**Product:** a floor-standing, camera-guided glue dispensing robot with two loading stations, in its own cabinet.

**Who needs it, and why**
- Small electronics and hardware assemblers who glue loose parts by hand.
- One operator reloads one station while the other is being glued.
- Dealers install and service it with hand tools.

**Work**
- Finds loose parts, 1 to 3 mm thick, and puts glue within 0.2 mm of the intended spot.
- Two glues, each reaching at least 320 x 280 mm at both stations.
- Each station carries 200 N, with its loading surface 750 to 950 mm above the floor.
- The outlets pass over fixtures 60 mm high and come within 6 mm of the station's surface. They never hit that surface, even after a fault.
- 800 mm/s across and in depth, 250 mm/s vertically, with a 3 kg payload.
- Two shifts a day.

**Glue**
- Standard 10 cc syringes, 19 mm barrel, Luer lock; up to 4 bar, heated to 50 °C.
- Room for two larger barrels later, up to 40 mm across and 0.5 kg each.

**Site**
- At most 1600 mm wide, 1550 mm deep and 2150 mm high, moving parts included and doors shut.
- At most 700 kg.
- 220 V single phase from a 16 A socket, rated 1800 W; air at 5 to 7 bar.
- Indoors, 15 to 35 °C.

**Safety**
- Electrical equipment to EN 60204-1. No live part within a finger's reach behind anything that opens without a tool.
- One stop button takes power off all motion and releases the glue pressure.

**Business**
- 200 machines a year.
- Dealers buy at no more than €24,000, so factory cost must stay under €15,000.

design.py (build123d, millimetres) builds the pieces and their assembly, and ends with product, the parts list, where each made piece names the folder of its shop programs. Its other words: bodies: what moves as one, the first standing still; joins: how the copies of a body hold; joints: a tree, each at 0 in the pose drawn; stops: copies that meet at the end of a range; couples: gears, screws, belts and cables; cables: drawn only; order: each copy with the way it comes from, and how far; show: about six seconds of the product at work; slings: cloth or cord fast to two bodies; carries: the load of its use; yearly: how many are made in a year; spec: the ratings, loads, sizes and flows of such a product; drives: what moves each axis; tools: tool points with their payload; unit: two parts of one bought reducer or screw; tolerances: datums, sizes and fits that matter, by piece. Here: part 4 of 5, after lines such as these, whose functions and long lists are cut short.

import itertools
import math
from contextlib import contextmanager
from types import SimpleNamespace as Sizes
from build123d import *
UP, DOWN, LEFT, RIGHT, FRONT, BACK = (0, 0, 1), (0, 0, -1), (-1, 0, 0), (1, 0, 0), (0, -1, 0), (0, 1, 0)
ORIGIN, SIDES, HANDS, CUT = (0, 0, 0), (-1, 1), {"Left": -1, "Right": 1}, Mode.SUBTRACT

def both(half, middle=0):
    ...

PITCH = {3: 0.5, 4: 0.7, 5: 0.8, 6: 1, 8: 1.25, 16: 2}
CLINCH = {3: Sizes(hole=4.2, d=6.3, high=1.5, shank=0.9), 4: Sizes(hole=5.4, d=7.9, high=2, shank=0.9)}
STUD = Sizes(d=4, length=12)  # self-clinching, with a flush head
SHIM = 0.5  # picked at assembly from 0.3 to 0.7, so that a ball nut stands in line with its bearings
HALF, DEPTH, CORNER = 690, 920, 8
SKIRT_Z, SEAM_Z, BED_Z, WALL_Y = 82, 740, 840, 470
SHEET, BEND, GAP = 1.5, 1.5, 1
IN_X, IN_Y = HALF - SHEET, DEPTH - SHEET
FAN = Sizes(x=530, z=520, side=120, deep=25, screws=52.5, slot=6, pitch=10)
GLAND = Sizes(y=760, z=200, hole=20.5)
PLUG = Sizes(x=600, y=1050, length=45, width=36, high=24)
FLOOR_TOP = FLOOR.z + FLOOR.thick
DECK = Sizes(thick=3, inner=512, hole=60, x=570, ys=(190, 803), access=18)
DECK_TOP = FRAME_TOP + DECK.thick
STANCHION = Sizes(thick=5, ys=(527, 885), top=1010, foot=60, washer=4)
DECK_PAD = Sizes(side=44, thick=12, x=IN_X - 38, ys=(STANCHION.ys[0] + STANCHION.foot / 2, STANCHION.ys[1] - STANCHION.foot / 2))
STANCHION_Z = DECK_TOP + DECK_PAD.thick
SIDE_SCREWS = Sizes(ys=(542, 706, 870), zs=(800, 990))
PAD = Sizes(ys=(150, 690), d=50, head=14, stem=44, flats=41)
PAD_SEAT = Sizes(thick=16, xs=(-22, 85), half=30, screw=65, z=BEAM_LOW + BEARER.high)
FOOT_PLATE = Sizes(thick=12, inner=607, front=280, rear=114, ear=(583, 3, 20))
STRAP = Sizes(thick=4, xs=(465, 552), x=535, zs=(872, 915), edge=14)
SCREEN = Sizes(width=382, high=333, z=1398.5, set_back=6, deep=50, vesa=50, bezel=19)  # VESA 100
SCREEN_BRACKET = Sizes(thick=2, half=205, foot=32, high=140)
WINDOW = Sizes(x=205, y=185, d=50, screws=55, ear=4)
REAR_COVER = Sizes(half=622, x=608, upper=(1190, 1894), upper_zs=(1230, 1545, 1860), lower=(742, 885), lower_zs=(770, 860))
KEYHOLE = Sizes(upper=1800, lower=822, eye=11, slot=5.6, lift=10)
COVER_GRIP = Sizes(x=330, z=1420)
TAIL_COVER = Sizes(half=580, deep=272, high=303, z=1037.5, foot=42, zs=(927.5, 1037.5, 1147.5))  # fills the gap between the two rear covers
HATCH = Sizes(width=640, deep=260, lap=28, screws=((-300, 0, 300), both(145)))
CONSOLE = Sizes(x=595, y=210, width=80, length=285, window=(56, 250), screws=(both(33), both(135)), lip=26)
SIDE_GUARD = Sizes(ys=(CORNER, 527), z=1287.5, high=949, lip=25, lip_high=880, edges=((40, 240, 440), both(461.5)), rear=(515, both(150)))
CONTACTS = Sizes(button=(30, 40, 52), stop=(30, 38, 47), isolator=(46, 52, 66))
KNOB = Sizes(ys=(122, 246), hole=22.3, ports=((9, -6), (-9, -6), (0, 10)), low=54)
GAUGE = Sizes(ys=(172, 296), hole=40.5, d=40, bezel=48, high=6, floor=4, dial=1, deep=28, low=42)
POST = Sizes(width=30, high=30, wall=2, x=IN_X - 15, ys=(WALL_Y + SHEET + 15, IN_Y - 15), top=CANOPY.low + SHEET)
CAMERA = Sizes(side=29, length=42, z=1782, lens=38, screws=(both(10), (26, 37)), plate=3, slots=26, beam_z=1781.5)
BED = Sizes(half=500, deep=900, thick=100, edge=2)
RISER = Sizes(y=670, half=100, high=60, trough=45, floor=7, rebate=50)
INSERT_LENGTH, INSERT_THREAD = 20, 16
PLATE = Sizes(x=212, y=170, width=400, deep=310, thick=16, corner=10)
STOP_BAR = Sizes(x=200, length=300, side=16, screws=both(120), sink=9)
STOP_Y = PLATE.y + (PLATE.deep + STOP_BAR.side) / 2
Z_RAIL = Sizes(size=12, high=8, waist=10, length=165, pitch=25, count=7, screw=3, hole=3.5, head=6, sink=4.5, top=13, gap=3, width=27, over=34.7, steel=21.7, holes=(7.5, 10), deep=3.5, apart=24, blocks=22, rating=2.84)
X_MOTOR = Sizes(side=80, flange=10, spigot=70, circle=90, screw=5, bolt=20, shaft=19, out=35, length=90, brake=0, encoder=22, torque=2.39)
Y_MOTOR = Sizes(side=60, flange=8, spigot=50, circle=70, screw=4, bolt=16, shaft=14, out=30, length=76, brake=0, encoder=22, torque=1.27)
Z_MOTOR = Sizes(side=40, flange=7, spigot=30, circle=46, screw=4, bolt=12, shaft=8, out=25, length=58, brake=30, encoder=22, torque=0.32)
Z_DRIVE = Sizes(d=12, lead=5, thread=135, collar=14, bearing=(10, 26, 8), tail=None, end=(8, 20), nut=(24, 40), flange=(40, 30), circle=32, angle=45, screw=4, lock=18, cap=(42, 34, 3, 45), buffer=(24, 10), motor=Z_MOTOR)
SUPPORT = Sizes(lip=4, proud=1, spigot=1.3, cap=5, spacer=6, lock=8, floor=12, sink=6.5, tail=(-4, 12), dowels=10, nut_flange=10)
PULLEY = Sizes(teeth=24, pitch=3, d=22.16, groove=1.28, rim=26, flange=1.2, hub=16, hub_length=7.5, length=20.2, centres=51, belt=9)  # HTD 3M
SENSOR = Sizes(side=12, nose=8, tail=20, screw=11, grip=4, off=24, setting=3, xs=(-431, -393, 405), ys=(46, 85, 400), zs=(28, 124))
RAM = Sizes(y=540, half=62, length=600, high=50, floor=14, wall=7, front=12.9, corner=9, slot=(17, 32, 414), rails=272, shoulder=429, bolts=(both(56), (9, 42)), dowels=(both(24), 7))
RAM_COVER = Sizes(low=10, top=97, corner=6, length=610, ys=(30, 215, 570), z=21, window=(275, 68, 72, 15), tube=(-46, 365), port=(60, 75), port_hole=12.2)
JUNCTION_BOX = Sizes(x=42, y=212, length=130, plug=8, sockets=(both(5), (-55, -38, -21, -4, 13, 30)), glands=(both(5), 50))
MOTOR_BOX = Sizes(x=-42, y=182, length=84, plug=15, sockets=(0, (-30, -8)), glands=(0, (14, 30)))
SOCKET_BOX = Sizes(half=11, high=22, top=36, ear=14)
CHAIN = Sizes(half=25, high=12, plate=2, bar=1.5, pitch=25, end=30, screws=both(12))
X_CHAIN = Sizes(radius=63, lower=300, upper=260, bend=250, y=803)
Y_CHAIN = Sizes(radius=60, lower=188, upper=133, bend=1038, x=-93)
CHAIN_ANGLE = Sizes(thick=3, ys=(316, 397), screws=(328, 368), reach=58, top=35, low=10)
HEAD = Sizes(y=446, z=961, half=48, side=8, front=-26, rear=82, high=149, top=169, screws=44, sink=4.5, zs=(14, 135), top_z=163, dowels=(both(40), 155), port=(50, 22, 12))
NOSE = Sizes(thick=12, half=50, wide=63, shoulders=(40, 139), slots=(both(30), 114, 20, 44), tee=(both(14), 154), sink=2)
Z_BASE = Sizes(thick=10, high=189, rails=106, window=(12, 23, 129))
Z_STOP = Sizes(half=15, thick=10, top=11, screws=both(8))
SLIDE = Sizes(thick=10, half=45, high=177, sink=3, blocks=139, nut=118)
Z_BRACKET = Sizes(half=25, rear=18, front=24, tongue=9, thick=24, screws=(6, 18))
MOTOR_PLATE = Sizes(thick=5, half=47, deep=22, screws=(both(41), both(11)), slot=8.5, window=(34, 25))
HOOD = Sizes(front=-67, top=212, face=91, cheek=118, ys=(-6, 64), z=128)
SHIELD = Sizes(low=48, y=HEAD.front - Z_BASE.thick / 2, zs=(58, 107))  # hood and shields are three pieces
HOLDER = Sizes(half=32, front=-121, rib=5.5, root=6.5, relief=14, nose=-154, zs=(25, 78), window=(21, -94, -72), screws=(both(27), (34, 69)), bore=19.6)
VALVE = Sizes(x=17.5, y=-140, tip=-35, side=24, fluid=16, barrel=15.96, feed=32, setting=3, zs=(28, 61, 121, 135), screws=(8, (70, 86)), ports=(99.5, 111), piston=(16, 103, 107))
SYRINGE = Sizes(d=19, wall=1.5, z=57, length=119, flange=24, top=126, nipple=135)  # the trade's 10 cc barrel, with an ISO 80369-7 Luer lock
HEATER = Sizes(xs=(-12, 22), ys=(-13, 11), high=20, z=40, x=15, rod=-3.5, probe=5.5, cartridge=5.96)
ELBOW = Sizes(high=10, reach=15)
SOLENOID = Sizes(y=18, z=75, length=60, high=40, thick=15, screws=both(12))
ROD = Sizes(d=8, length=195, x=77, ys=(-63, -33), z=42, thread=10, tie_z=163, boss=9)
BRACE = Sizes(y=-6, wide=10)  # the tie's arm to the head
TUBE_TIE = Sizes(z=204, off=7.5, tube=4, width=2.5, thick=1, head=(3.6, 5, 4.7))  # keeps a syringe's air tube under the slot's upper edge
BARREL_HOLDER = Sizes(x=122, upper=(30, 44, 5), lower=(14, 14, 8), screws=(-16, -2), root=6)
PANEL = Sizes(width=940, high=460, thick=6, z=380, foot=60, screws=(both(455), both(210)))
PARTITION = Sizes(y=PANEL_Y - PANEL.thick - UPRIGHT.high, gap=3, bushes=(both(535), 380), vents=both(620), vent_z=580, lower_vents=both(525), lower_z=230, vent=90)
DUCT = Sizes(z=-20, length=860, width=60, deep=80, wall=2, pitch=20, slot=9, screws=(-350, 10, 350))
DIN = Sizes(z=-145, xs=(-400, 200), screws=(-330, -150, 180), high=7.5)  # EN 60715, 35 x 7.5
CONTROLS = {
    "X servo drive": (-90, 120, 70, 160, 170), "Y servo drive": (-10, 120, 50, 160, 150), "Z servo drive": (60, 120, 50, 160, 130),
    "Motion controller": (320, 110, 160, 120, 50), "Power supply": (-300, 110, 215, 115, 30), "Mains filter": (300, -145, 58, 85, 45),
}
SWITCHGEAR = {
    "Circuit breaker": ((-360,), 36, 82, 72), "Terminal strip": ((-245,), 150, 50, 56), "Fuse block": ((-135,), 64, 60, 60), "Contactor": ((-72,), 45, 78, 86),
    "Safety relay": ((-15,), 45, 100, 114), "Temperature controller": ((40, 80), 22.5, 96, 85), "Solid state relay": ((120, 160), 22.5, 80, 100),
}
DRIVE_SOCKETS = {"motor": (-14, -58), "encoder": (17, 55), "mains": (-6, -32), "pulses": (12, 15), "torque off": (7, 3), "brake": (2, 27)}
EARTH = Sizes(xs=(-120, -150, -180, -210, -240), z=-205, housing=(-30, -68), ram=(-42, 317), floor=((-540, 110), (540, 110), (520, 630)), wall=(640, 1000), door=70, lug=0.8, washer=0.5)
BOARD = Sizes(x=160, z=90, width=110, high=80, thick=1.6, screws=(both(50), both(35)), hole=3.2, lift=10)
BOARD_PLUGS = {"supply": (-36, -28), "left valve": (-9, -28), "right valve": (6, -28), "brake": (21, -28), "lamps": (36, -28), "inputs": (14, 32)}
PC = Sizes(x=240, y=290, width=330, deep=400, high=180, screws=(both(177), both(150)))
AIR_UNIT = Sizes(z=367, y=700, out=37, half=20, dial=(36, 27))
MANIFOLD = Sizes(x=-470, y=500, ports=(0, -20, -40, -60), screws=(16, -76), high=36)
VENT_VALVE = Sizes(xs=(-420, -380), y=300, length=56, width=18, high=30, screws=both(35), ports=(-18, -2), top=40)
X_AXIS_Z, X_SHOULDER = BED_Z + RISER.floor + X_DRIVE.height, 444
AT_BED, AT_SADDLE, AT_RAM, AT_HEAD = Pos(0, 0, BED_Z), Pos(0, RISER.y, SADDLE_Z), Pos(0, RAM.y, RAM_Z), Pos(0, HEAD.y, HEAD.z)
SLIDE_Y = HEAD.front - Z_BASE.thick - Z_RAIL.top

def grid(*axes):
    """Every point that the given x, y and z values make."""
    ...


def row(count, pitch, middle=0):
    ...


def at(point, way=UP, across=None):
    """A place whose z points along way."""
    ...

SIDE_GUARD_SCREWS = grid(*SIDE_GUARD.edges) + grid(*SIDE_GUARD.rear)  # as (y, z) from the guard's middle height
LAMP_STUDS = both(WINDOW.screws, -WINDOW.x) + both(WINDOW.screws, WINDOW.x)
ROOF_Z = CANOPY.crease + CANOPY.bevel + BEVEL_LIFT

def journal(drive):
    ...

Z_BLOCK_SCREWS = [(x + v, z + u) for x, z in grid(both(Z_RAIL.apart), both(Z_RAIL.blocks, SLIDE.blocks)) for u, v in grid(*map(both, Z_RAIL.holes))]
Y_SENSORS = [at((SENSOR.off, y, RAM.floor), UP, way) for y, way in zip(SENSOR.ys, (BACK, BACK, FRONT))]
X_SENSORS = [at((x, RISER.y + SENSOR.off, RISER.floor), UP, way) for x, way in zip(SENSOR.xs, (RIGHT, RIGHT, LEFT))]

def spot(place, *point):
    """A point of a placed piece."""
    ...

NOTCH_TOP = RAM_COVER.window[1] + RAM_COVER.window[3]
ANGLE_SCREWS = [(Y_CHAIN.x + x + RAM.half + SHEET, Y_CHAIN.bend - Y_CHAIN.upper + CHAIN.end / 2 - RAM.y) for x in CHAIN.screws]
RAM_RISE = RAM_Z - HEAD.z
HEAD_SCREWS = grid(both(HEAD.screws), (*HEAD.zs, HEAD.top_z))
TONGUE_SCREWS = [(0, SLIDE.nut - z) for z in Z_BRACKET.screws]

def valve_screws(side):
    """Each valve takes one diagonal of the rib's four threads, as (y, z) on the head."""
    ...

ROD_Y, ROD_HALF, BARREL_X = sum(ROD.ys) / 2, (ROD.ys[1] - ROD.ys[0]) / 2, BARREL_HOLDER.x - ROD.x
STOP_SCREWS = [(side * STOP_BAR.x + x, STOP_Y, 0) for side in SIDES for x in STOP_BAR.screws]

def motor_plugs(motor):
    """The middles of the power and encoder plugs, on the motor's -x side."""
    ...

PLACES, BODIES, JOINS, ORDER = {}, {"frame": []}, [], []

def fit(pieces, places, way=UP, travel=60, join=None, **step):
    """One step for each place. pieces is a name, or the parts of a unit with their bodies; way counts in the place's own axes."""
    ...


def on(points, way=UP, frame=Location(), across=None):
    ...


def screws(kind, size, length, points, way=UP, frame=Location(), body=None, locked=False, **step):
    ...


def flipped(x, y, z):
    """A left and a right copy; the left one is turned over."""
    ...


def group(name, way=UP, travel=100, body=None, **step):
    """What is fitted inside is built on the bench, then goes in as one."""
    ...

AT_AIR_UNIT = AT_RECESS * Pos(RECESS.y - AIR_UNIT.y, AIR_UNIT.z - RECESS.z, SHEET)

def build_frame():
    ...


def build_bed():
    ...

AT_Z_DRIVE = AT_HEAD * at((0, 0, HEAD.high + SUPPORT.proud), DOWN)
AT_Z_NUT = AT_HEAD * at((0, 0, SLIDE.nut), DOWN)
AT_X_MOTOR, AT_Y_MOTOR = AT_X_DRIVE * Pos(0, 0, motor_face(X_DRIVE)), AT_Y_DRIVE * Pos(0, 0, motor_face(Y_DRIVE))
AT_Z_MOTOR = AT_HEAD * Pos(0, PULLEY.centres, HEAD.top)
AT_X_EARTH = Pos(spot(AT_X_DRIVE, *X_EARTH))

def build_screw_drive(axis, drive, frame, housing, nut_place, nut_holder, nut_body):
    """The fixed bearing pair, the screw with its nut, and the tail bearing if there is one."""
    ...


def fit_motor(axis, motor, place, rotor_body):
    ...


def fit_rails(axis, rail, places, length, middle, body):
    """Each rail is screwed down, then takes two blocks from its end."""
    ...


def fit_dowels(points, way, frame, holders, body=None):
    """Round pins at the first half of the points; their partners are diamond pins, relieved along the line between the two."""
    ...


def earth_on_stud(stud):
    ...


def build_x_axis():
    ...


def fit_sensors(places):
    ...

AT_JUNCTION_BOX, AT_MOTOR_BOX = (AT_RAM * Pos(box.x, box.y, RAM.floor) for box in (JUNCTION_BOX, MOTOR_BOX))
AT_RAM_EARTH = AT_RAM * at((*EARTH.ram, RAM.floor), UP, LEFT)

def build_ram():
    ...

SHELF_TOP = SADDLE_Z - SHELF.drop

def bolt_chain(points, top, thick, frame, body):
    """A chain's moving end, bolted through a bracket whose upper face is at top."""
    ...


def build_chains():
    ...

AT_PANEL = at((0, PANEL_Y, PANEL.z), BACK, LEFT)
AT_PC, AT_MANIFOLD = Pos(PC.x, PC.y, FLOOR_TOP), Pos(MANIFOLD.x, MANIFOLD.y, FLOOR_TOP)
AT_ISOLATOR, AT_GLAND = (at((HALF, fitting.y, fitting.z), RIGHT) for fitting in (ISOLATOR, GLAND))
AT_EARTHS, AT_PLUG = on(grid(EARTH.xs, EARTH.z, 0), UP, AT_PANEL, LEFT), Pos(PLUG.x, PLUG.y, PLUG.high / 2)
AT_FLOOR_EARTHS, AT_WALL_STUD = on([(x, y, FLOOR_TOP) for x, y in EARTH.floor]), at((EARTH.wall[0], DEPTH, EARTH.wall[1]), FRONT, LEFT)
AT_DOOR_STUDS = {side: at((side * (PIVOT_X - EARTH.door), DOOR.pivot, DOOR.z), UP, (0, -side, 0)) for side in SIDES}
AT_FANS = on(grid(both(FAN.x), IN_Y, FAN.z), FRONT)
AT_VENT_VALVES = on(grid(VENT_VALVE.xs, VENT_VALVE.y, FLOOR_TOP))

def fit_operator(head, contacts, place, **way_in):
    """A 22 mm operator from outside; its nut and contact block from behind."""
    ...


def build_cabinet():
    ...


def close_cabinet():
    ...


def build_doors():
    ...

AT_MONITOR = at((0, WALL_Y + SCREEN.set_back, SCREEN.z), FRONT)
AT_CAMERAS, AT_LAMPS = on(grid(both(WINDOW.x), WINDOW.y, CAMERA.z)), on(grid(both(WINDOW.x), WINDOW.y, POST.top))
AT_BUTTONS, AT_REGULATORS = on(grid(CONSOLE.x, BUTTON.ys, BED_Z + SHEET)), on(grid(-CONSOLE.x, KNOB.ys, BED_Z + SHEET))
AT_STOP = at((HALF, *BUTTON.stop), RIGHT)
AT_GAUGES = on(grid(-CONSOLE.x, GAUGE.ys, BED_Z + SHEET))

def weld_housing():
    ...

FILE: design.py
def build_housing():
    with group("housing", UP, 420):
        weld_housing()
        earth_on_stud(AT_WALL_STUD)
        with group("sill", BACK):
            sill = fit("Sill", AT_BED * Pos(0, WALL_Y))
            fit("Sill strap", [at((side * STRAP.x, WALL_Y + SHEET, sum(STRAP.zs) / 2), BACK, (side, 0, 0)) for side in SIDES], join=("weld", sill))
        screws("Button", 4, 6, grid(both(STRAP.x), WALL_Y, STRAP.zs), FRONT)
        fit_operator(("Stop collar", "Stop mushroom"), "Stop contacts", AT_STOP)
        for side in SIDES:
            fit("Stanchion", at((side * IN_X, sum(STANCHION.ys) / 2, STANCHION_Z), UP, (side, 0, 0)), DOWN, 300)
            screws("Button", 5, 8, grid(side * HALF, SIDE_SCREWS.ys, SIDE_SCREWS.zs), (side, 0, 0))
    feet = Pos(0, 0, STANCHION_Z + STANCHION.thick)
    for side in SIDES:
        by_the_back = [(0, 0, 450), (-side * 100, 0, 0), (0, DEPTH, 0)]
        fit("Wide washer", on(grid(side * DECK_PAD.x, DECK_PAD.ys, 0), UP, feet), path=by_the_back)
        screws("Cap", 8, 20, grid(side * DECK_PAD.x, DECK_PAD.ys, STANCHION.washer), UP, feet, path=by_the_back)
    with group("buttons"):
        fit("Button plate", AT_BED * Pos(CONSOLE.x, CONSOLE.y))
        for place in AT_BUTTONS:
            fit_operator("Push button", "Button contacts", place)
    with group("regulators"):
        fit("Regulator tray", AT_BED * Pos(-CONSOLE.x, CONSOLE.y))
        regulators = fit("Glue regulator", AT_REGULATORS, DOWN)
        fit("Panel nut", AT_REGULATORS)
        fit("Regulator knob", AT_REGULATORS, join=("press", regulators))  # pushed on a splined spindle
        fit(("Glue gauge", "Gauge dial"), AT_GAUGES, join=("crimp", ["Gauge dial-1", "Gauge dial-2"]))
        fit("Gauge nut", [place * at((0, 0, -SHEET), DOWN) for place in AT_GAUGES])
    for side in SIDES:
        screws("Button", 3, 6, grid(*CONSOLE.screws, SHEET), UP, AT_BED * Pos(side * CONSOLE.x, CONSOLE.y))


def close_housing():
    fit(("Monitor", "Monitor screen"), AT_MONITOR, travel=80)
    fit("Side guard", flipped(HALF, 0, SIDE_GUARD.z), RIGHT)
    for side in SIDES:
        screws("Button", 4, 6, [(side * (HALF + SHEET), y, SIDE_GUARD.z + z) for y, z in SIDE_GUARD_SCREWS], (side, 0, 0))
    screws("Button", 4, 10, grid(both(SCREEN.vesa), both(SCREEN.vesa), -SCREEN.deep - SCREEN_BRACKET.thick), DOWN, AT_MONITOR)
    fit("Ring light", AT_LAMPS, path=[(0, 0, 11), (0, -25, 0), (0, 0, 240)])
    fit("Nyloc nut M4", on(grid(LAMP_STUDS, WINDOW.y, POST.top + WINDOW.ear)), travel=240)
    for k, place in enumerate(AT_CAMERAS, 1):
        plate = place * at((0, CAMERA.side / 2 + CAMERA.plate, 0), FRONT)
        with group(f"camera {k}", UP, 240):
            fit("Camera", place)
            fit("Lens", place, DOWN)
            fit("Camera plate", plate, DOWN)
            screws("Button", 3, 8, grid(*CAMERA.screws, 0), DOWN, plate)
        screws("Button", 3, 8, grid(both(CAMERA.slots), CAMERA.beam_z - CAMERA.z, CAMERA.plate), UP, plate)
    fit("Hatch", Pos(0, WINDOW.y, ROOF_Z))
    screws("Button", 4, 6, grid(*HATCH.screws, SHEET), UP, Pos(0, WINDOW.y, ROOF_Z))
    fit("Cover pin", on(grid(both(REAR_COVER.x), IN_Y + CLINCH[4].shank, (KEYHOLE.lower, KEYHOLE.upper)), BACK))
    unhook = [(0, 0, KEYHOLE.lift), (0, 60, 0)]
    fit("Lower rear cover", Pos(0, DEPTH, REAR_COVER.lower[0]), path=unhook)
    with group("upper rear cover", path=unhook):
        cover = fit("Upper rear cover", Pos(0, DEPTH, REAR_COVER.upper[0]))
        fit("Door pull", on(grid(both(COVER_GRIP.x), DEPTH + SHEET, COVER_GRIP.z), BACK, across=UP), join=("snap", cover))
    with group("tail cover", BACK, 300):
        tail_cover = fit("Tail cover", Pos(0, DEPTH, TAIL_COVER.z))
        fit("Tail cover end", flipped(TAIL_COVER.half, DEPTH, TAIL_COVER.z), RIGHT, join=("weld", tail_cover))
    screws("Button", 4, 6, grid(both(REAR_COVER.x), DEPTH + SHEET, REAR_COVER.lower_zs + REAR_COVER.upper_zs + TAIL_COVER.zs), BACK)
    fit("Stop bar", on(grid(both(STOP_BAR.x), STOP_Y, BED_Z)), travel=30)
    screws("Cap", 5, 16, STOP_SCREWS, UP, AT_BED * Pos(0, 0, STOP_BAR.side - STOP_BAR.sink))
    fit("Work plate", on(grid(both(PLATE.x), PLATE.y, BED_Z)), FRONT, 350, ("rests", ["Granite bed-1"]))


# ---- Head
AT_NOSE = AT_HEAD * Pos(0, HEAD.rear)
AT_TEE = AT_NOSE * at((0, NOSE.thick, NOSE.tee[1]), BACK)
AT_Z_SENSORS = on(grid(HEAD.side - HEAD.half, 0, SENSOR.zs), RIGHT, AT_HEAD)
AT_VALVES = {side: AT_HEAD * Pos(side * VALVE.x, VALVE.y, VALVE.tip) for side in SIDES}
AT_HEATERS = dict(zip(SIDES, (AT_HEAD * place for place in flipped(VALVE.x, VALVE.y, VALVE.tip + HEATER.z))))
AT_SOLENOIDS = {side: AT_HEAD * Pos(side * (HEAD.half + SOLENOID.thick / 2), SOLENOID.y, SOLENOID.z) for side in SIDES}
AT_BULKHEADS = {side: AT_RAM * at((side * (RAM.half + SHEET), *RAM_COVER.port), (side, 0, 0), UP) for side in SIDES}
AT_TUBE_TIES = [AT_HEAD * at((side * ROD.x, ROD.ys[1], TUBE_TIE.z), UP, (side, 0, 0)) for side in SIDES]
PULLEY_Z = HEAD.high + SUPPORT.proud + journal(Z_DRIVE)


def build_head_frame():
    nose_screws = [(x, NOSE.thick - HEAD.sink, z) for x, z in HEAD_SCREWS]
    at_stop = AT_HEAD * Pos(0, 0, Z_STOP.top - Z_STOP.thick / 2)
    fit("Nose plate", AT_NOSE)
    fit("Air tee", AT_TEE)
    screws("Cap", 3, 10, grid(NOSE.tee[0], 0, SENSOR.grip), UP, AT_TEE)
    with group("Z drive", FRONT, 130):
        build_screw_drive("Z", Z_DRIVE, AT_Z_DRIVE, "Head top", AT_Z_NUT, "Z nut bracket", "slide")
        for y, way in ((HEAD.front, FRONT), (HEAD.rear, BACK)):
            fit_dowels(grid(HEAD.dowels[0], y, HEAD.dowels[1]), way, AT_HEAD, ["Head top-1"])
    screws("Cap", 4, 16, [p for p in nose_screws if p[2] > HEAD.high], BACK, AT_NOSE)
    for side, holder in zip(SIDES, flipped(ROD.x, ROD_Y, ROD.z - BARREL_HOLDER.lower[2] / 2)):
        with group(f"cheek {'left' if side < 0 else 'right'}", (side, 0, 0)):
            fit("Head cheek", AT_HEAD * Pos(side * HEAD.screws, 0))
            fit("Lower barrel holder", AT_HEAD * holder, RIGHT)
            screws("Cap", 4, 16, grid(side * (HEAD.half - HEAD.side), BARREL_HOLDER.screws, holder.position.Z), (-side, 0, 0), AT_HEAD)
            if side < 0:
                fit_sensors(AT_Z_SENSORS)
    with group("Z stop", DOWN, 40):
        bridge = fit("Z stop", at_stop)
        fit("Z buffer", AT_HEAD * Pos(0, 0, Z_STOP.top), join=("glue", bridge))
    for side in SIDES:
        screws("Cap", 4, 16, grid(side * HEAD.half, Z_STOP.screws, 0), (side, 0, 0), at_stop)
    screws("Cap", 4, 16, [p for p in nose_screws if p[2] < HEAD.high], BACK, AT_NOSE)
    with group("Z motor", UP, 160):
        fit("Z motor plate", AT_Z_MOTOR)
        fit_motor("Z", Z_MOTOR, AT_Z_MOTOR, "z rotor")
    screws("Cap", 4, 12, grid(*MOTOR_PLATE.screws, MOTOR_PLATE.thick), UP, AT_Z_MOTOR)
    for y, body in ((0, "z screw"), (PULLEY.centres, "z rotor")):
        place = AT_HEAD * Pos(0, y, PULLEY_Z) * Rot(0, 0, -45)
        fit({"Pulley": body}, place)
        for way in (RIGHT, BACK):
            screws("Set", 4, 4, [Vector(way) * PULLEY.hub / 2 + (0, 0, PULLEY.hub_length / 2)], way, place, body)
    fit("Belt", AT_HEAD * Pos(0, PULLEY.centres / 2, PULLEY_Z + (PULLEY.length + PULLEY.hub_length) / 2), in_place="wound")  # slipped over the rims with the motor slid in
    base = AT_HEAD * Pos(0, HEAD.front)
    with group("Z guide", FRONT):
        fit("Z base", base)
        fit_rails("Z", Z_RAIL, on(grid(both(Z_RAIL.apart), -Z_BASE.thick, Z_BASE.rails), FRONT, base, UP), 10, SLIDE.blocks - Z_BASE.rails, "slide")
    screws("Cap", 4, 20, [(x, -Z_BASE.thick, z) for x, z in HEAD_SCREWS], FRONT, base)


def build_slide():
    slide = AT_HEAD * Pos(0, SLIDE_Y)
    fit({"Z nut shim": "slide"}, slide * at((0, SHIM, SLIDE.nut - Z_BRACKET.thick / 2), FRONT))
    with group("slide", FRONT, body="slide"):
        fit("Z slide", slide)
        fit("Valve holder", slide * Pos(0, -SLIDE.thick), FRONT)
        screws("Cap", 4, 16, [(x, -HEAD.sink, z) for x, z in grid(*HOLDER.screws)], BACK, slide)
    screws("Cap", 3, 10, [(x, SLIDE.sink - SLIDE.thick, z) for x, z in Z_BLOCK_SCREWS], FRONT, slide, "slide")
    screws("Cap", 4, 16, [(x, HEAD.sink - SLIDE.thick, z) for x, z in TONGUE_SCREWS], FRONT, slide, "slide")


def build_valves():
    for hand, side in HANDS.items():
        valve, heater, out = AT_VALVES[side], AT_HEATERS[side], (side, 0, 0)
        fit({"Solenoid valve": "ram"}, AT_SOLENOIDS[side], out)
        screws("Cap", 3, 20, grid(side * SOLENOID.thick / 2, SOLENOID.screws, 0), out, AT_SOLENOIDS[side], "ram")
        # The valve comes in from the side and is then lifted, so that its Luer socket enters the syringe's bore
        fit({f"{hand} valve cylinder": "slide", "Valve fluid body": "slide", "Valve needle": f"{hand.lower()} needle"}, valve, path=[(0, 0, -5), (side * 60, 0, 0)])
        screws("Cap", 3, 30, [(side * (VALVE.x + VALVE.side / 2), y, z) for y, z in valve_screws(side)], out, AT_HEAD, "slide")
        fit({"Air elbow": "slide"}, on(grid(side * VALVE.side / 2, 0, VALVE.ports), out, valve))
        with group(f"{hand} heater", DOWN, 60, "slide"):
            fit("Heater block", heater)
            fit("Cartridge heater", heater * at((HEATER.x, HEATER.ys[1], HEATER.rod), BACK))
            fit("Temperature probe", heater * at((HEATER.x, HEATER.ys[1], HEATER.probe), BACK))
            screws("Set", 3, 5, grid(HEATER.x + HEATER.cartridge / 2 + 5, 0, HEATER.rod), RIGHT, heater)
        screws("Set", 3, 5, grid(0, -VALVE.barrel / 2 - 5, 0), FRONT, heater, "slide")
        fit({"Syringe": "slide"}, valve * Pos(0, VALVE.feed, SYRINGE.z), travel=200, join=("press", [f"Valve fluid body-{len(PLACES['Valve needle'])}"]))


def build_head():
    with group("head", FRONT, 300, "ram"):
        build_head_frame()
        build_slide()
        fit("Head hood", AT_HEAD * Pos(0, 0, HOOD.top), travel=170)
        for side, tie, upper in zip(SIDES, flipped(ROD.x, ROD_Y, ROD.tie_z), flipped(ROD.x, ROD_Y, ROD.z + ROD.length + BARREL_HOLDER.upper[2] / 2)):
            out = (side, 0, 0)
            screws("Button", 3, 8, grid(side * (HEAD.half + SHEET), HOOD.ys, HOOD.z), out, AT_HEAD)
            fit("Rail shield", AT_HEAD * Pos(side * (HEAD.half + SHEET / 2), 0), out, 20)
            screws("Button", 3, 8, grid(side * (HEAD.half + SHEET), SHIELD.y, SHIELD.zs), out, AT_HEAD)
            fit("Holder rod", on(grid(side * ROD.x, ROD.ys, ROD.z), UP, AT_HEAD))
            screws("Cap", 4, 16, grid(side * ROD.x, ROD.ys, ROD.z - BARREL_HOLDER.lower[2]), DOWN, AT_HEAD)
            fit("Rod tie", AT_HEAD * tie, (0, 0, side), 100)
            screws("Cap", 4, 20, grid(side * (HEAD.half + SHEET + BRACE.wide), BRACE.y, ROD.tie_z), out, AT_HEAD)
            screws("Set", 3, 5, grid(ROD.boss, both(ROD_HALF), 0), RIGHT, AT_HEAD * tie)
            fit("Upper barrel holder", AT_HEAD * upper, RIGHT)
            screws("Button", 4, 12, grid(side * ROD.x, ROD.ys, ROD.z + ROD.length + BARREL_HOLDER.upper[2]), UP, AT_HEAD)
    screws("Cap", 5, 20, grid(RAM.bolts[0], NOSE.sink - NOSE.thick, RAM.bolts[1]), FRONT, AT_RAM, "ram")
    build_valves()

def close_ram():
    side_x = RAM.half + SHEET
    angle = AT_RAM * Pos(-side_x, 0)
    with group("ram cover", body="ram", path=[(0, 30, 0), (0, 0, 100), (0, 650, 0)]):
        cover = fit("Ram cover", AT_RAM)
        fit("Tube grommet", AT_RAM * Pos(*RAM_COVER.tube, RAM_COVER.top), join=("snap", cover))
        fit("Edge guard", AT_RAM * Pos(-RAM.half - SHEET / 2, RAM_COVER.window[0], NOTCH_TOP), DOWN, 90, ("clamp", cover))
        for place in AT_BULKHEADS.values():
            fit("Bulkhead elbow", place)
            fit("Bulkhead nut", place * at((0, 0, -SHEET), DOWN), travel=30)
    for side in SIDES:
        screws("Button", 4, 10, grid(side * side_x, RAM_COVER.ys, RAM_COVER.z), (side, 0, 0), AT_RAM, "ram")
    fit({"Chain angle": "ram"}, angle, LEFT, 80)
    screws("Cap", 4, 12, grid(-CHAIN_ANGLE.thick, CHAIN_ANGLE.screws, RAM_COVER.z), LEFT, angle, "ram")
    bolt_chain(ANGLE_SCREWS, CHAIN_ANGLE.top, CHAIN_ANGLE.thick, angle, "ram")
    fit({"Tube tie": "ram"}, AT_TUBE_TIES, join=("tie", ["Holder rod-2", "Holder rod-4"]), in_place="tied")


for stage in (build_frame, build_cabinet, build_doors, build_bed, build_x_axis, build_chains, build_ram, build_housing, build_head, close_ram, close_housing, close_cabinet):
    stage()


# ======== Cables and tubes

CABLES = []
MAINS, MOTOR, DATA, LEAD, SIGNAL, THIN, TUBING, MAIN_AIR = 8, 7, 6, 5, 3, 2.5, TUBE_TIE.tube, 6
BRAKE_MOTOR = 8  # four motor cores and two for the brake
BEND_FACTOR = 3.2
BLACK_LEAD, GREY_LEAD, RED_LEAD, EARTH_LEAD, CLEAR_TUBE = "black rubber", "#8a8c88 rubber", "red rubber", "#8fb52a rubber", "#d5d5cf plastic"
THICK_LANES = grid(row(6, MAINS + 1, DUCT.z), row(4, MAINS + 1, DUCT.deep - 19))
THIN_LANES = grid(row(10, LEAD + 0.5, DUCT.z), row(5, LEAD + 0.5, 28))
BUSH_LANES = grid(row(4, MAINS + 1), row(4, MAINS + 1))
DECK_LANES = {(side, y): iter([(side * (DECK.x + u), y + v) for u, v in BUSH_LANES]) for side, y in grid(SIDES, DECK.ys)}
PARTITION_LANES = {side: iter([(x + u, PARTITION.bushes[1] + v) for u, v in BUSH_LANES]) for side, x in zip(SIDES, PARTITION.bushes[0])}
# Places in the chains, across and down. The cables lie on one side of the shelf and bend at 7.5 diameters or more; the tubes and the earth wire lie on the other.
CHAIN_LANES = {"Y encoder": (19, 3), "Y motor": (11.5, 3), "Z motor": (3, 3), "Z encoder": (-5, 3), "head loads": (-12, 3), "head sensors": (-19, 3),
               "earth": (-4, -5), "air": (4, -5), "left glue": (-19, -5), "right glue": (-13, -5)}


def cable(d, finish, *way):
    """A lead along the corners of its way. A body's name says what carries the corners after it; a fourth number is a corner's radius."""
    body, corners_of_way, through = "frame", [], []
    for item in way:
        if isinstance(item, str):
            body = item
        else:
            corners_of_way.append((body, Vector(item[:3]), item[3] if len(item) > 3 else BEND_FACTOR * d))
    legs = [b[1] - a[1] for a, b in zip(corners_of_way, corners_of_way[1:])]
    legs = [legs[0], *legs, legs[-1]]
    wanted = [0, *(r * math.tan(math.radians(a.get_angle(b)) / 2) + 1e-6 for (_, _, r), a, b in zip(corners_of_way, legs, legs[1:])), 0]
    for k, (body, corner, _) in enumerate(corners_of_way):
        before, after = legs[k:k + 2]
        reach = wanted[k + 1] * min(1, before.length / sum(wanted[k:k + 2]), after.length / sum(wanted[k + 1:k + 3]))
        for leg, sense in ((before.normalized(), -1), (after.normalized(), 1)):
            point = corner + leg * reach * sense
            if not through or math.dist(point, through[-1][1]) > 0.5:
                through.append([body, [round(v, 2) for v in point], [round(v, 4) for v in leg]])
    CABLES.append({"d": d, "finish": finish, "through": through})


def within(place, *points):
    return [(*spot(place, *point[:3]), *point[3:]) for point in points]


def terminals():
    """The terminals and sockets of each device on the electrical plate, in the order they are taken."""
    for name, (x, z, width, high, deep) in CONTROLS.items():
        yield name, [(x + u, z + v, deep + 10) for u, v in DRIVE_SOCKETS.values()] if "servo" in name else grid(row(int(width / 10) - 2, 10, x), z + 9 - high / 2, deep + 8)
    for name, (xs, width, high, deep) in SWITCHGEAR.items():
        for k, x in enumerate(xs, 1):
            yield name if len(xs) == 1 else f"{name} {k}", grid(row(int(width / 7), 7, x), DIN.z + high / 2 - 6, deep - 10)
    for name, (x, y) in BOARD_PLUGS.items():
        yield f"Board {name}", grid(BOARD.x + x, BOARD.z + y, BOARD.lift + BOARD.thick)


TERMINALS = {name: itertools.cycle(points) for name, points in terminals()}


def duct_lane(d):
    """Mains, motor and data cables lie in the duct's outer half, the 24 V wires in its inner half."""
    return (THICK_LANES if d > LEAD else THIN_LANES).pop()


def drop(device, d, lane):
    """From a device's next terminal to a lane of the duct: thin wires through a slot, cables through its open side."""
    (x, z, out), r = next(TERMINALS[device]), BEND_FACTOR * d
    front = max(out, lane[1] + r, DUCT.deep - d) + r
    if d > SIGNAL:
        return within(AT_PANEL, (x, z, out), (x, z, front), (x, lane[0], front), (x, *lane))
    turn, slot = DUCT.z + math.copysign(DUCT.width / 2 + 15, z - DUCT.z), DUCT.pitch * round(x / DUCT.pitch)
    return within(AT_PANEL, (x, z, out), (x, z, front + abs(z - turn) / 5), (x, turn, front), (slot, turn, lane[1]), (slot, *lane))


def link(d, source, *loads):
    """Along the duct, or straight across it where the two terminals face each other."""
    for load in loads:
        lane = duct_lane(d)
        start, end = drop(source, d, lane), drop(load, d, lane)
        if math.dist(start[-1], end[-1]) < 2 * BEND_FACTOR * d:
            front = max(start[1][1], end[1][1])
            start, end = ([(x, y, z), (x, front, z)] for x, y, z in (start[0], end[0]))
        cable(d, BLACK_LEAD if d > LEAD else GREY_LEAD, *start, *end[::-1])


def leave(device, d, side):
    """From a device out of the duct, at the machine's left or right."""
    lane = duct_lane(d)
    return drop(device, d, lane) + within(AT_PANEL, (-side * (PANEL.width / 2 + 25), *lane))


def rise(way, side, y, z):
    """On from the end of a way, up through a hole in the deck."""
    lane = next(DECK_LANES[side, y])
    return [*way, (*lane, way[-1][2]), (*lane, z)]


def pass_partition(side, way=-1):
    """Through a grommet in the partition; way is -1 toward the doors."""
    x, z = next(PARTITION_LANES[side])
    return [(x, PARTITION.y - way * 35, z), (x, PARTITION.y + way * 35, z)]


def notch(name):
    """Where a lane of the chains enters the ram, as (y, z)."""
    return [a + b for a, b in zip(RAM_COVER.window, CHAIN_LANES[name])]


def through_chains(way, name):
    """Up the left deck, through both chains and in at the notch of the ram's cover."""
    u, lift = CHAIN_LANES[name]
    r, big, riser = X_CHAIN.radius - lift, Y_CHAIN.radius + lift, -DECK.x - lift
    y, x, level, (window_y, window_z) = X_CHAIN.y + u, Y_CHAIN.x + u, SHELF_TOP + CHAIN.high - lift, notch(name)
    return [*way, (riser, y, way[-1][2]), (riser, y, level - 2 * r), (X_CHAIN.bend - X_CHAIN.lower, y, level - 2 * r), (X_CHAIN.bend + r, y, level - 2 * r, r),
            "saddle", (X_CHAIN.bend + r, y, level, r), (x, y, level), (x, Y_CHAIN.bend + big, level, big),
            "ram", (x, Y_CHAIN.bend + big, level + 2 * big, big), (x, Y_CHAIN.bend - Y_CHAIN.upper - 4, level + 2 * big), *within(AT_RAM, (x, window_y + 30, window_z), (x, window_y, window_z))]


def wire_cabinet():
    behind, lane, drives = -CONTACTS.isolator[2], duct_lane(MAINS), [f"{axis} servo drive" for axis in "XYZ"]
    cable(MAINS, BLACK_LEAD, *within(AT_PLUG, ORIGIN), (HALF + 60, PLUG.y, PLUG.high / 2, 80), (HALF + 60, GLAND.y, PLUG.high / 2, 80),
          *within(AT_GLAND, (0, 0, 60), (0, 0, -100)), *within(AT_ISOLATOR, (0, -18, -100), (0, -18, behind)))
    cable(MAINS, BLACK_LEAD, *within(AT_ISOLATOR, (0, 18, behind), (0, 18, -190)), *within(AT_PANEL, (190 - HALF, *lane)), *drop("Circuit breaker", MAINS, lane)[::-1])
    link(MAINS, "Mains filter", "Circuit breaker", "Terminal strip")
    link(MAINS, "Terminal strip", "Power supply", "Contactor")
    link(MAINS, "Contactor", *drives)
    link(LEAD, "Power supply", "Fuse block")
    link(SIGNAL, "Fuse block", "Terminal strip", "Motion controller", "Safety relay")
    link(SIGNAL, "Motion controller", *drives, "Board inputs", "Terminal strip", "Temperature controller 1")
    link(SIGNAL, "Temperature controller 1", "Temperature controller 2")
    link(LEAD, "Safety relay", "Contactor", *drives, "Terminal strip")
    link(SIGNAL, "Safety relay", "Board supply", "Motion controller")
    link(SIGNAL, "Board brake", "Z servo drive")
    link(SIGNAL, "Terminal strip", "Board left valve", "Board right valve")
    for k in (1, 2):
        link(SIGNAL, f"Temperature controller {k}", "Fuse block", f"Solid state relay {k}", "Terminal strip")
        link(SIGNAL, f"Temperature controller {k}", "Fuse block", f"Solid state relay {k}")  # the heater's current, through the cut-out contact
        link(SIGNAL, f"Solid state relay {k}", "Terminal strip")
    for side, fan in zip(SIDES, AT_FANS):
        way, (x, y, z) = leave("Fuse block", LEAD, side), spot(fan, -side * 30, -FAN.side / 2, FAN.deep / 2)
        cable(LEAD, BLACK_LEAD, *way, (x, y, way[-1][2]), (x, y, z))
    for valve in AT_VENT_VALVES:
        cable(SIGNAL, GREY_LEAD, *leave("Terminal strip", SIGNAL, -1), *pass_partition(-1), *within(valve, (0, 18, 120), (0, 18, VENT_VALVE.high)))
    for x, d, device in ((140, MAINS, "Terminal strip"), (110, DATA, "Motion controller")):
        cable(d, BLACK_LEAD, *leave(device, d, 1), *pc_port(x)[::-1])


def wire_earth():
    """From the cord to the electrical plate; from there to the ram, the X drive, the housing and the frame; from the frame to each door."""
    def tail(lug, length):
        return within(lug, (0, 16, 2.5), (0, length, 2.5))

    def along_floor(k, lug, side=1):
        x, y, z = spot(lug, 0, 40, 43 - 6 * k)
        return [*tail(lug, 40), (x, y, z), (side * EARTH.floor[-1][0], y, z)]

    drive, housing, frame, incoming = (along_floor(k, lug) for k, lug in enumerate(AT_EARTHS[1:]))
    cable(SIGNAL, EARTH_LEAD, *through_chains(along_floor(0, AT_EARTHS[0], -1), "earth"), *within(AT_RAM, (EARTH.ram[0], *notch("earth"))),
          *tail(AT_RAM_EARTH, EARTH.ram[1] - notch("earth")[0])[::-1])
    cable(SIGNAL, EARTH_LEAD, *within(AT_GLAND, (0, -6, -9), (0, -6, -120)), *incoming[::-1])
    cable(SIGNAL, EARTH_LEAD, *rise(drive, 1, DECK.ys[1], AT_X_EARTH.position.Z + 2.5), *within(AT_X_EARTH, (60, 30, 2.5)), *tail(AT_X_EARTH, 30)[::-1])  # round the X chain's sweep
    cable(SIGNAL, EARTH_LEAD, *rise(housing, 1, DECK.ys[1], DECK_TOP + 40), *tail(AT_WALL_STUD * Pos(0, 0, SHEET), 90)[::-1])
    cable(SIGNAL, EARTH_LEAD, *frame, *tail(AT_FLOOR_EARTHS[-1], 45)[::-1])
    for hand, stud, lug in zip(HANDS, AT_DOOR_STUDS.values(), AT_FLOOR_EARTHS):
        on_door = stud * Pos(0, 0, SHEET)
        cable(SIGNAL, EARTH_LEAD, f"{hand.lower()} door", *tail(on_door, 55), *within(on_door, (0, 55, 190, 40)), "frame", *within(lug, (0, 50, 200, 40)), *tail(lug, 50)[::-1])


def wire_console():
    """Four cores to the stop button; a signal wire to each push button, and 24 V looped from one to the next."""
    def up_to(device, d):
        return rise(leave(device, d, 1) + pass_partition(1), 1, DECK.ys[0], DECK_TOP + 20)

    def terminal(button, x, y):
        return within(button, (x, y, -75), (x, y, -CONTACTS.button[2] + 3))

    x, y = CONTACTS.button[0] / 4, CONTACTS.button[1] / 2 - 6
    cable(LEAD, GREY_LEAD, *up_to("Safety relay", LEAD), *within(AT_STOP, (0, -25, -134), (0, 0, -75), (0, 0, -CONTACTS.stop[2])))  # in front of the push buttons
    for button, device in zip(AT_BUTTONS, ["Motion controller"] * 3 + ["Safety relay"]):  # start left, start right, pause, reset
        cable(SIGNAL, GREY_LEAD, *up_to(device, SIGNAL), *terminal(button, -x, math.copysign(y, button.position.Y - DECK.ys[0])))
    cable(SIGNAL, RED_LEAD, *up_to("Fuse block", SIGNAL), *terminal(AT_BUTTONS[0], x, -y))
    for button, following in zip(AT_BUTTONS, AT_BUTTONS[1:]):
        cable(SIGNAL, RED_LEAD, *terminal(button, x, y)[::-1], *terminal(following, x, -y))


def pc_port(x):
    """From a socket of the PC into the mains compartment."""
    return within(AT_PC, (x, PC.deep / 2, 130), (x, PC.deep / 2 + 75 - x / 3, 130)) + pass_partition(1, 1)


def wire_housing():
    def to_canopy(way, z):
        *below, (x, y, _) = rise(way, 1, DECK.ys[1], 0)
        return [*below, (x, y, BED_Z - 40, 60), (x + 65, y + 66, BED_Z + 80, 60), (x + 65, y + 66, z)]

    for d, plug in zip((MAINS, DATA), motor_plugs(X_MOTOR)):
        cable(d, BLACK_LEAD, *rise(leave("X servo drive", d, 1), 1, DECK.ys[1], X_AXIS_Z), *within(AT_X_MOTOR * Pos(plug), (-40, 0, 0), (-6, 0, 0)))
    for sensor, z in zip(X_SENSORS, row(3, 3.5, BED_Z + RISER.floor + SENSOR.side / 2)):
        x, lane = spot(sensor, SENSOR.tail - 4, 0, 0)[0], RISER.y + RISER.trough - 2
        cable(SIGNAL, BLACK_LEAD, *rise(leave("Motion controller", SIGNAL, 1), 1, DECK.ys[1], z), (BED.half + 20, lane, z), (x, lane, z), (x, RISER.y + SENSOR.off + SENSOR.side / 2, z))
    for x, d, way in ((100, MAINS, leave("Terminal strip", MAINS, 1)), (60, DATA, pc_port(80))):
        cable(d, GREY_LEAD, *to_canopy(way, SCREEN.z - 100), *within(AT_MONITOR, (x, -100, -SCREEN.deep - 50), (x, -100, -SCREEN.deep)))
    for k, (camera, lamp) in enumerate(zip(AT_CAMERAS, AT_LAMPS)):
        cable(DATA, GREY_LEAD, *to_canopy(pc_port(20 + 30 * k), CAMERA.z + 100), *within(camera, (0, 0, 100), (0, 0, CAMERA.length + 18)))
        cable(LEAD, GREY_LEAD, *to_canopy(leave("Board lamps", LEAD, 1), POST.top + 130), *within(lamp, (0, -26, 130), (0, -26, 18)))


SOCKETS = sorted(grid(*JUNCTION_BOX.sockets), key=lambda socket: socket[1])
NOSE_LANES = [(x, RAM_RISE + z) for z in row(4, 3.5, 65) for x in (33.5, 37)]


def plug_in(z):
    """Down from a height in the ram to the junction box's next socket."""
    x, y = SOCKETS.pop(0)
    return within(AT_JUNCTION_BOX, (x, y, z - RAM.floor), (x, y, SOCKET_BOX.top))


def wire_ram():
    def feed(name, d, device, x, *end):
        cable(d, BLACK_LEAD, *through_chains(leave(device, d, -1), name), *within(AT_RAM, (x, *notch(name)), *end))

    gland_top = RAM.floor + SOCKET_BOX.high + 6
    (x, y, z), encoder = (spot(AT_RAM.inverse() * AT_Y_MOTOR, *plug) for plug in motor_plugs(Y_MOTOR))
    feed("Y motor", MOTOR, "Y servo drive", x, (x, 380, z), (x, y - 9, z))
    feed("Y encoder", DATA, "Y servo drive", x, (x, encoder[1], 80), (x, encoder[1], z + 6))
    for name, d, gland in zip(("Z motor", "Z encoder"), (BRAKE_MOTOR, DATA), MOTOR_BOX.glands[1]):
        feed(name, d, "Z servo drive", Y_CHAIN.x + CHAIN_LANES[name][0] + 52, *grid(MOTOR_BOX.x, MOTOR_BOX.y + gland, (notch(name)[1] + d, gland_top)))
    for name, (x, y) in zip(("head loads", "head sensors"), grid(*JUNCTION_BOX.glands)):
        feed(name, DATA, "Terminal strip", -56, (-32, notch(name)[0], 85), *grid(JUNCTION_BOX.x + x, JUNCTION_BOX.y + y, (85, gland_top)))


def wire_z_motor():
    power, encoder = (spot(AT_HEAD.inverse() * AT_Z_MOTOR, *plug) for plug in motor_plugs(Z_MOTOR))
    for d, socket, z, start in zip((DATA, LEAD), MOTOR_BOX.sockets[1][::-1], (power[2], 111),
                                   ([(power[0], power[1] + 6, power[2])], [(*encoder[:2], encoder[2] + 8), (*encoder[:2], 111)])):
        cable(d, BLACK_LEAD, "ram", *within(AT_HEAD, *start, (-35, HEAD.rear, z)), *within(AT_MOTOR_BOX, (0, socket, z - RAM_RISE - RAM.floor), (0, socket, SOCKET_BOX.top)))


def wire_head():
    """Every lead passes the nose plate and ends in a plug under the ram's cover. What goes to the slide has a loop for the whole Z stroke."""
    def to_box(level):
        x, z = NOSE_LANES.pop(0)
        y = HEAD.rear - 14 + len(NOSE_LANES)
        return [*within(AT_HEAD, (x, y, level), (x, y, z), (x, HEAD.rear + 60, z)), *plug_in(z - RAM_RISE)]

    port_y, port_z = HEAD.port[:2]
    lower, upper = (within(sensor, (SENSOR.tail, 0, 6), (34, 0, 6)) for sensor in AT_Z_SENSORS)
    cable(SIGNAL, BLACK_LEAD, "ram", *lower, *to_box(SENSOR.zs[0] + 4))
    cable(SIGNAL, BLACK_LEAD, "ram", *upper, (*upper[-1][:2], HEAD.z + 45), *to_box(45))
    for side in SIDES:
        def through_cheek(y, z):
            return [*within(AT_HEAD, (side * 62, port_y + y, port_z + z), (side * 18, port_y + y, port_z + z)), *to_box(port_z + z + 18)]

        solenoid = AT_SOLENOIDS[side]
        cable(THIN, BLACK_LEAD, "ram", *within(solenoid, (0, 25, -12), (0, 25, -22)), *through_cheek(1.5, 2.5))
        for z, y, lane in ((HEATER.rod, 0, (-2.5, 1)), (HEATER.probe, 5, (0, -2.5))):
            x = side * (66 + lane[0])
            cable(THIN, BLACK_LEAD, "slide", *within(AT_HEATERS[side], (HEATER.x, HEATER.ys[1] + y, z), (HEATER.x, 28, z)), *within(AT_HEAD, (x, -104, 25), (x, -104, 75, 14)),
                  "ram", *within(AT_HEAD, (x, -76, 75, 14), (x, -76, 48), (x, 14, 48), (side * 62, 28, port_z + lane[1])), *through_cheek(*lane))
        for z, outlet, nest in zip(VALVE.ports, both(8, 4), (0, 7)):
            x, top = side * (VALVE.side / 2 + ELBOW.high), 128 + nest
            cable(TUBING, BLACK_LEAD, "slide", *within(AT_VALVES[side], (x, ELBOW.reach, z), (x, ELBOW.reach + 22 - nest, z), (x + side * 14, ELBOW.reach + 22 - nest, top - VALVE.tip, 28)),
                  "ram", *within(solenoid, (side * 2, nest - 60, top - SOLENOID.z, 28), (0, nest - 60, outlet), (0, -SOLENOID.length / 2 - 8, outlet)))
        cable(TUBING, CLEAR_TUBE, "ram", *within(AT_TEE, (side * 9, 0, 15), (side * 62, 0, 15)), *within(solenoid, (0, 0, NOSE.tee[1] - SOLENOID.z, 30), (0, 0, SOLENOID.high / 2 + 5)))
    for sensor, z in zip(Y_SENSORS, (62, 66, 62)):
        y, low = spot(sensor, SENSOR.tail - 4, 0, SENSOR.side / 2)[1:]
        cable(SIGNAL, BLACK_LEAD, "ram", *within(AT_RAM, (SENSOR.off + SENSOR.side / 2, y, low), (JUNCTION_BOX.x, y, low), (JUNCTION_BOX.x, y, z)), *plug_in(z))


def pipe_air():
    """Each syringe's air passes its regulator, which has a gauge, and then a valve that vents the syringe whenever it has no current."""
    def port(k, z):
        return within(AT_MANIFOLD, (0, MANIFOLD.ports[k], MANIFOLD.high), (0, MANIFOLD.ports[k], z - FLOOR_TOP))

    (tube_x, tube_y), level = RAM_COVER.tube, notch("air")[1]
    cable(MAIN_AIR, CLEAR_TUBE, *port(0, 300), *pass_partition(-1, 1), *within(AT_AIR_UNIT, *grid(-2 * AIR_UNIT.half, 0, (-40, AIR_UNIT.out - AIR_UNIT.half))))
    cable(MAIN_AIR, GREY_LEAD, *through_chains(port(1, 310) + pass_partition(-1, 1), "air"),
          *within(AT_RAM, (tube_x, *notch("air")), (tube_x, tube_y, level), (tube_x, tube_y, 150, 45), (tube_x, 120, 132, 120)), *within(AT_TEE, (0, 0, 55, 40), (0, 0, 24)))
    for k, (hand, side) in enumerate(HANDS.items()):
        inlet, outlet, tap = (within(AT_REGULATORS[k], (x, y, -KNOB.low - 18), (x, y, -KNOB.low)) for x, y in KNOB.ports)
        supply, feed = (within(AT_VENT_VALVES[k], (0, y, VENT_VALVE.top), (0, y, 200)) for y in VENT_VALVE.ports)
        cable(TUBING, CLEAR_TUBE, *rise(port(2 + k, 560 - 10 * k), -1, DECK.ys[0], DECK_TOP + 20), *inlet)
        cable(TUBING, CLEAR_TUBE, *tap[::-1], *within(AT_GAUGES[k], (0, 0, -KNOB.low - 18), (0, 0, -GAUGE.low)))
        cable(TUBING, CLEAR_TUBE, *rise(supply, -1, DECK.ys[0], DECK_TOP + 20), *outlet)
        name, lane, y, z = f"{hand.lower()} glue", -58 + 5 * k, *RAM_COVER.port
        over = [(lane, 170, level), (lane, 145, 92), (38, 135, 92)] if side > 0 else [(lane, 150, z)]
        cable(TUBING, CLEAR_TUBE, *through_chains(feed + pass_partition(-1, 1), name), *within(AT_RAM, (lane, *notch(name)), *over, (side * 38, 100, z), (side * 38, y, z)),
              *within(AT_BULKHEADS[side], (0, 0, -7)))
        cable(TUBING, CLEAR_TUBE, "ram", *within(AT_BULKHEADS[side], (ELBOW.reach, 0, ELBOW.high), (70, 0, ELBOW.high, 60)),
              *within(AT_HEAD, *grid(side * (ROD.x - TUBE_TIE.off), (-10, -80), TUBE_TIE.z, 30)),
              "slide", *within(AT_VALVES[side], (0, VALVE.feed, 290, 25), (0, VALVE.feed, SYRINGE.z + SYRINGE.nipple)))


for loom in (wire_ram, wire_z_motor, wire_housing, wire_cabinet, wire_earth, wire_console, wire_head, pipe_air):
    loom()


# ======== What the pieces are

TUBE, PANEL_STEEL, ALLOY, SHEET_ALLOY = "mild steel S235", "steel DC01", "aluminium 6061-T6", "aluminium 5052-H32"
WHITE, BLACK, ANODISED = "#e9e8e6 paint", "black paint", "black anodised"
MADE = {
    (TUBE, WHITE): "Front leg, Rear leg, Front beam, Rear beam, Side beam, Bearer, Long rail, Cross rail, Upright, Front foot plate, Rear foot plate, Deck, "
                   "Deck pad, Stanchion, Pad seat, Post, Cross tube, Side tie, Cantilever, Camera beam, Sill strap",
    (PANEL_STEEL, WHITE): "Floor, Front panel, Left panel, Right panel, Recess, Left door, Right door, Cabinet back, Left wall, Right wall, Front wall, Sill, "
                          "Left console, Right console, Gusset strip, Gusset cheek, Fascia, Ceiling, Roof, Roof back, Roof corner, Hatch, Upper rear cover, "
                          "Lower rear cover, Monitor bracket, Partition",
    (PANEL_STEEL, BLACK): "Rail guard, Chain tray, Chain shelf, Chain angle, Camera plate",
    (TUBE, "zinc steel"): "Retainer",
    ("free-cutting steel 11SMnPb30", "blackened steel"): "Levelling pad, X bearing cap, Y bearing cap, Z bearing cap, X spacer, Y spacer, Z spacer",
    (SHEET_ALLOY, "aluminium"): "Electrical plate",
    ("stainless steel 304", "stainless steel"): "Button plate, Regulator tray, X nut shim, Y nut shim, Z nut shim",
    ("stainless steel 303", "stainless steel"): "Holder rod",
    (SHEET_ALLOY, BLACK): "Ram cover, Head hood, Rail shield",
    (SHEET_ALLOY, WHITE): "Side guard, Tail cover, Tail cover end",
    (ALLOY, ANODISED): "Work plate, X drive housing, Y drive housing, X tail support, Y tail support, X nut housing, Y nut post, Saddle, Ram seat, Ram, Nose plate, "
                       "Head cheek, Head top, Z motor plate, Z base, Z stop, Z nut bracket, Z slide, Valve holder, Lower barrel holder, Upper barrel holder, Rod tie, Heater block",
    (ALLOY, "aluminium"): "Stop bar",
    ("FR4", "green plastic"): "Driver board",
}
PIECES = {name: {"folder": name.lower().replace(" ", "_"), "material": material, "finish": finish} for (material, finish), names in MADE.items() for name in names.split(", ")}
SCREW_STANDARDS = {"Cap": "ISO4762", "Button": "ISO7380", "Set": "ISO4026"}


def thread(points, way, size, length, male=False, pitch=None):
    """Threads that start in a face looking along way, and run into it."""
    return [{"male": male, "d": size, "pitch": pitch or PITCH[size], "from": list(p), "to": list(Vector(p) - Vector(way) * length)} for p in points]


def buy(what, parts, material="steel", **words):
    """parts: each piece of the unit with its finish, its grams and its threads."""
    for piece, (finish, *rest) in parts.items():
        PIECES[piece] = {"bought": what, "material": material, "finish": finish, **dict(zip(("grams", "threads"), rest)), **words}


def buy_fasteners():
    for piece in PLACES:
        kind, *words = piece.split()
        if kind in SCREW_STANDARDS and words[0] == "screw":
            PIECES[piece] = {"bought": f"{SCREW_STANDARDS[kind]} {words[1]}", "finish": "stainless steel" if kind == "Button" else "blackened steel"}
    for piece, standard in (("Dowel", "ISO2338 5x16"), ("Jam nut", "ISO4035 M16"), ("Hinge washer", "NYLON M5"), ("Nut", "ISO4032 M4"), ("Nyloc nut M4", "ISO10511 M4"), ("Nyloc nut M5", "ISO7040 M5"),
                            ("Clinch nut M3", "CLINCH M3"), ("Clinch nut M4", "CLINCH M4"), ("Stud", f"STUD M{STUD.d}x{STUD.length}")):
        PIECES[piece] = {"bought": standard}
    PIECES["Levelling pad"]["threads"] = thread(grid(0, 0, -PAD.head - 4), UP, 16, PAD.stem - 4, True)
    for piece in ("Front foot plate", "Rear foot plate"):
        PIECES[piece]["threads"] = thread(grid(0, 0, FOOT_PLATE.thick / 2), UP, 16, FOOT_PLATE.thick)
    PIECES["Pad seat"]["threads"] = thread([ORIGIN], DOWN, 16, PAD_SEAT.thick)
    buy("diamond locating pin 5 x 16, shank p6, head f7, hardened and ground", {"Diamond pin": ("steel", 2)})
    buy("heavy clamping washer DIN 6340 M8, 23 x 4, hardened", {"Wide washer": ("blackened steel", 11)})
    buy("shoulder screw 5 x 6, M4, with thread lock", {piece: ("steel", 3, thread([ORIGIN], UP, 4, 5, True)) for piece in ("Hinge pin", "Cover pin")})
    for piece, size, pitch, high, grams in (("Panel nut", 22, 1, 5, 2), ("Gauge nut", GAUGE.d, 1.5, 5, 4), ("Gland nut", 20, 1.5, 3, 1), ("Bulkhead nut", 12, 1, 2.5, 1)):
        buy(f"panel nut M{size} x {pitch}", {piece: ("black plastic", grams, thread([ORIGIN], DOWN, size, high, pitch=pitch))}, "PA6-GF30")
    for size in (3, 5, 6, 8):
        buy(f"bonded insert for granite M{size} x 20", {f"Insert M{size}": ("stainless steel", 3 * size, thread(grid(0, 0, -0.2), UP, size, INSERT_THREAD - 0.2))}, "stainless steel 303")
    buy("bonded dowel bush for granite 5 x 20", {"Dowel bush": ("stainless steel", 16)}, "stainless steel 303")
    buy("rubber sleeve grommet 25 x 52", {"Apron bush": ("black rubber", 10)}, "rubber EPDM")
    buy("clip-on edge grommet strip for 1.5 sheet", {"Edge guard": ("black rubber", 2)}, "rubber EPDM")
    buy("snap bush 60", {"Deck bush": ("black plastic", 3)}, "PA6", flexible=True)
    for wall, grip in (("deck", DECK.thick), ("partition", SHEET)):
        for hand in HANDS:
            buy(f"rubber membrane grommet 60 x {grip}, pierced for each lead", {f"{hand} {wall} seal": ("black rubber", 10)}, "rubber EPDM")
    buy("rubber grommet 10 x 1.5", {"Tube grommet": ("black rubber", 0.3)}, "rubber EPDM")
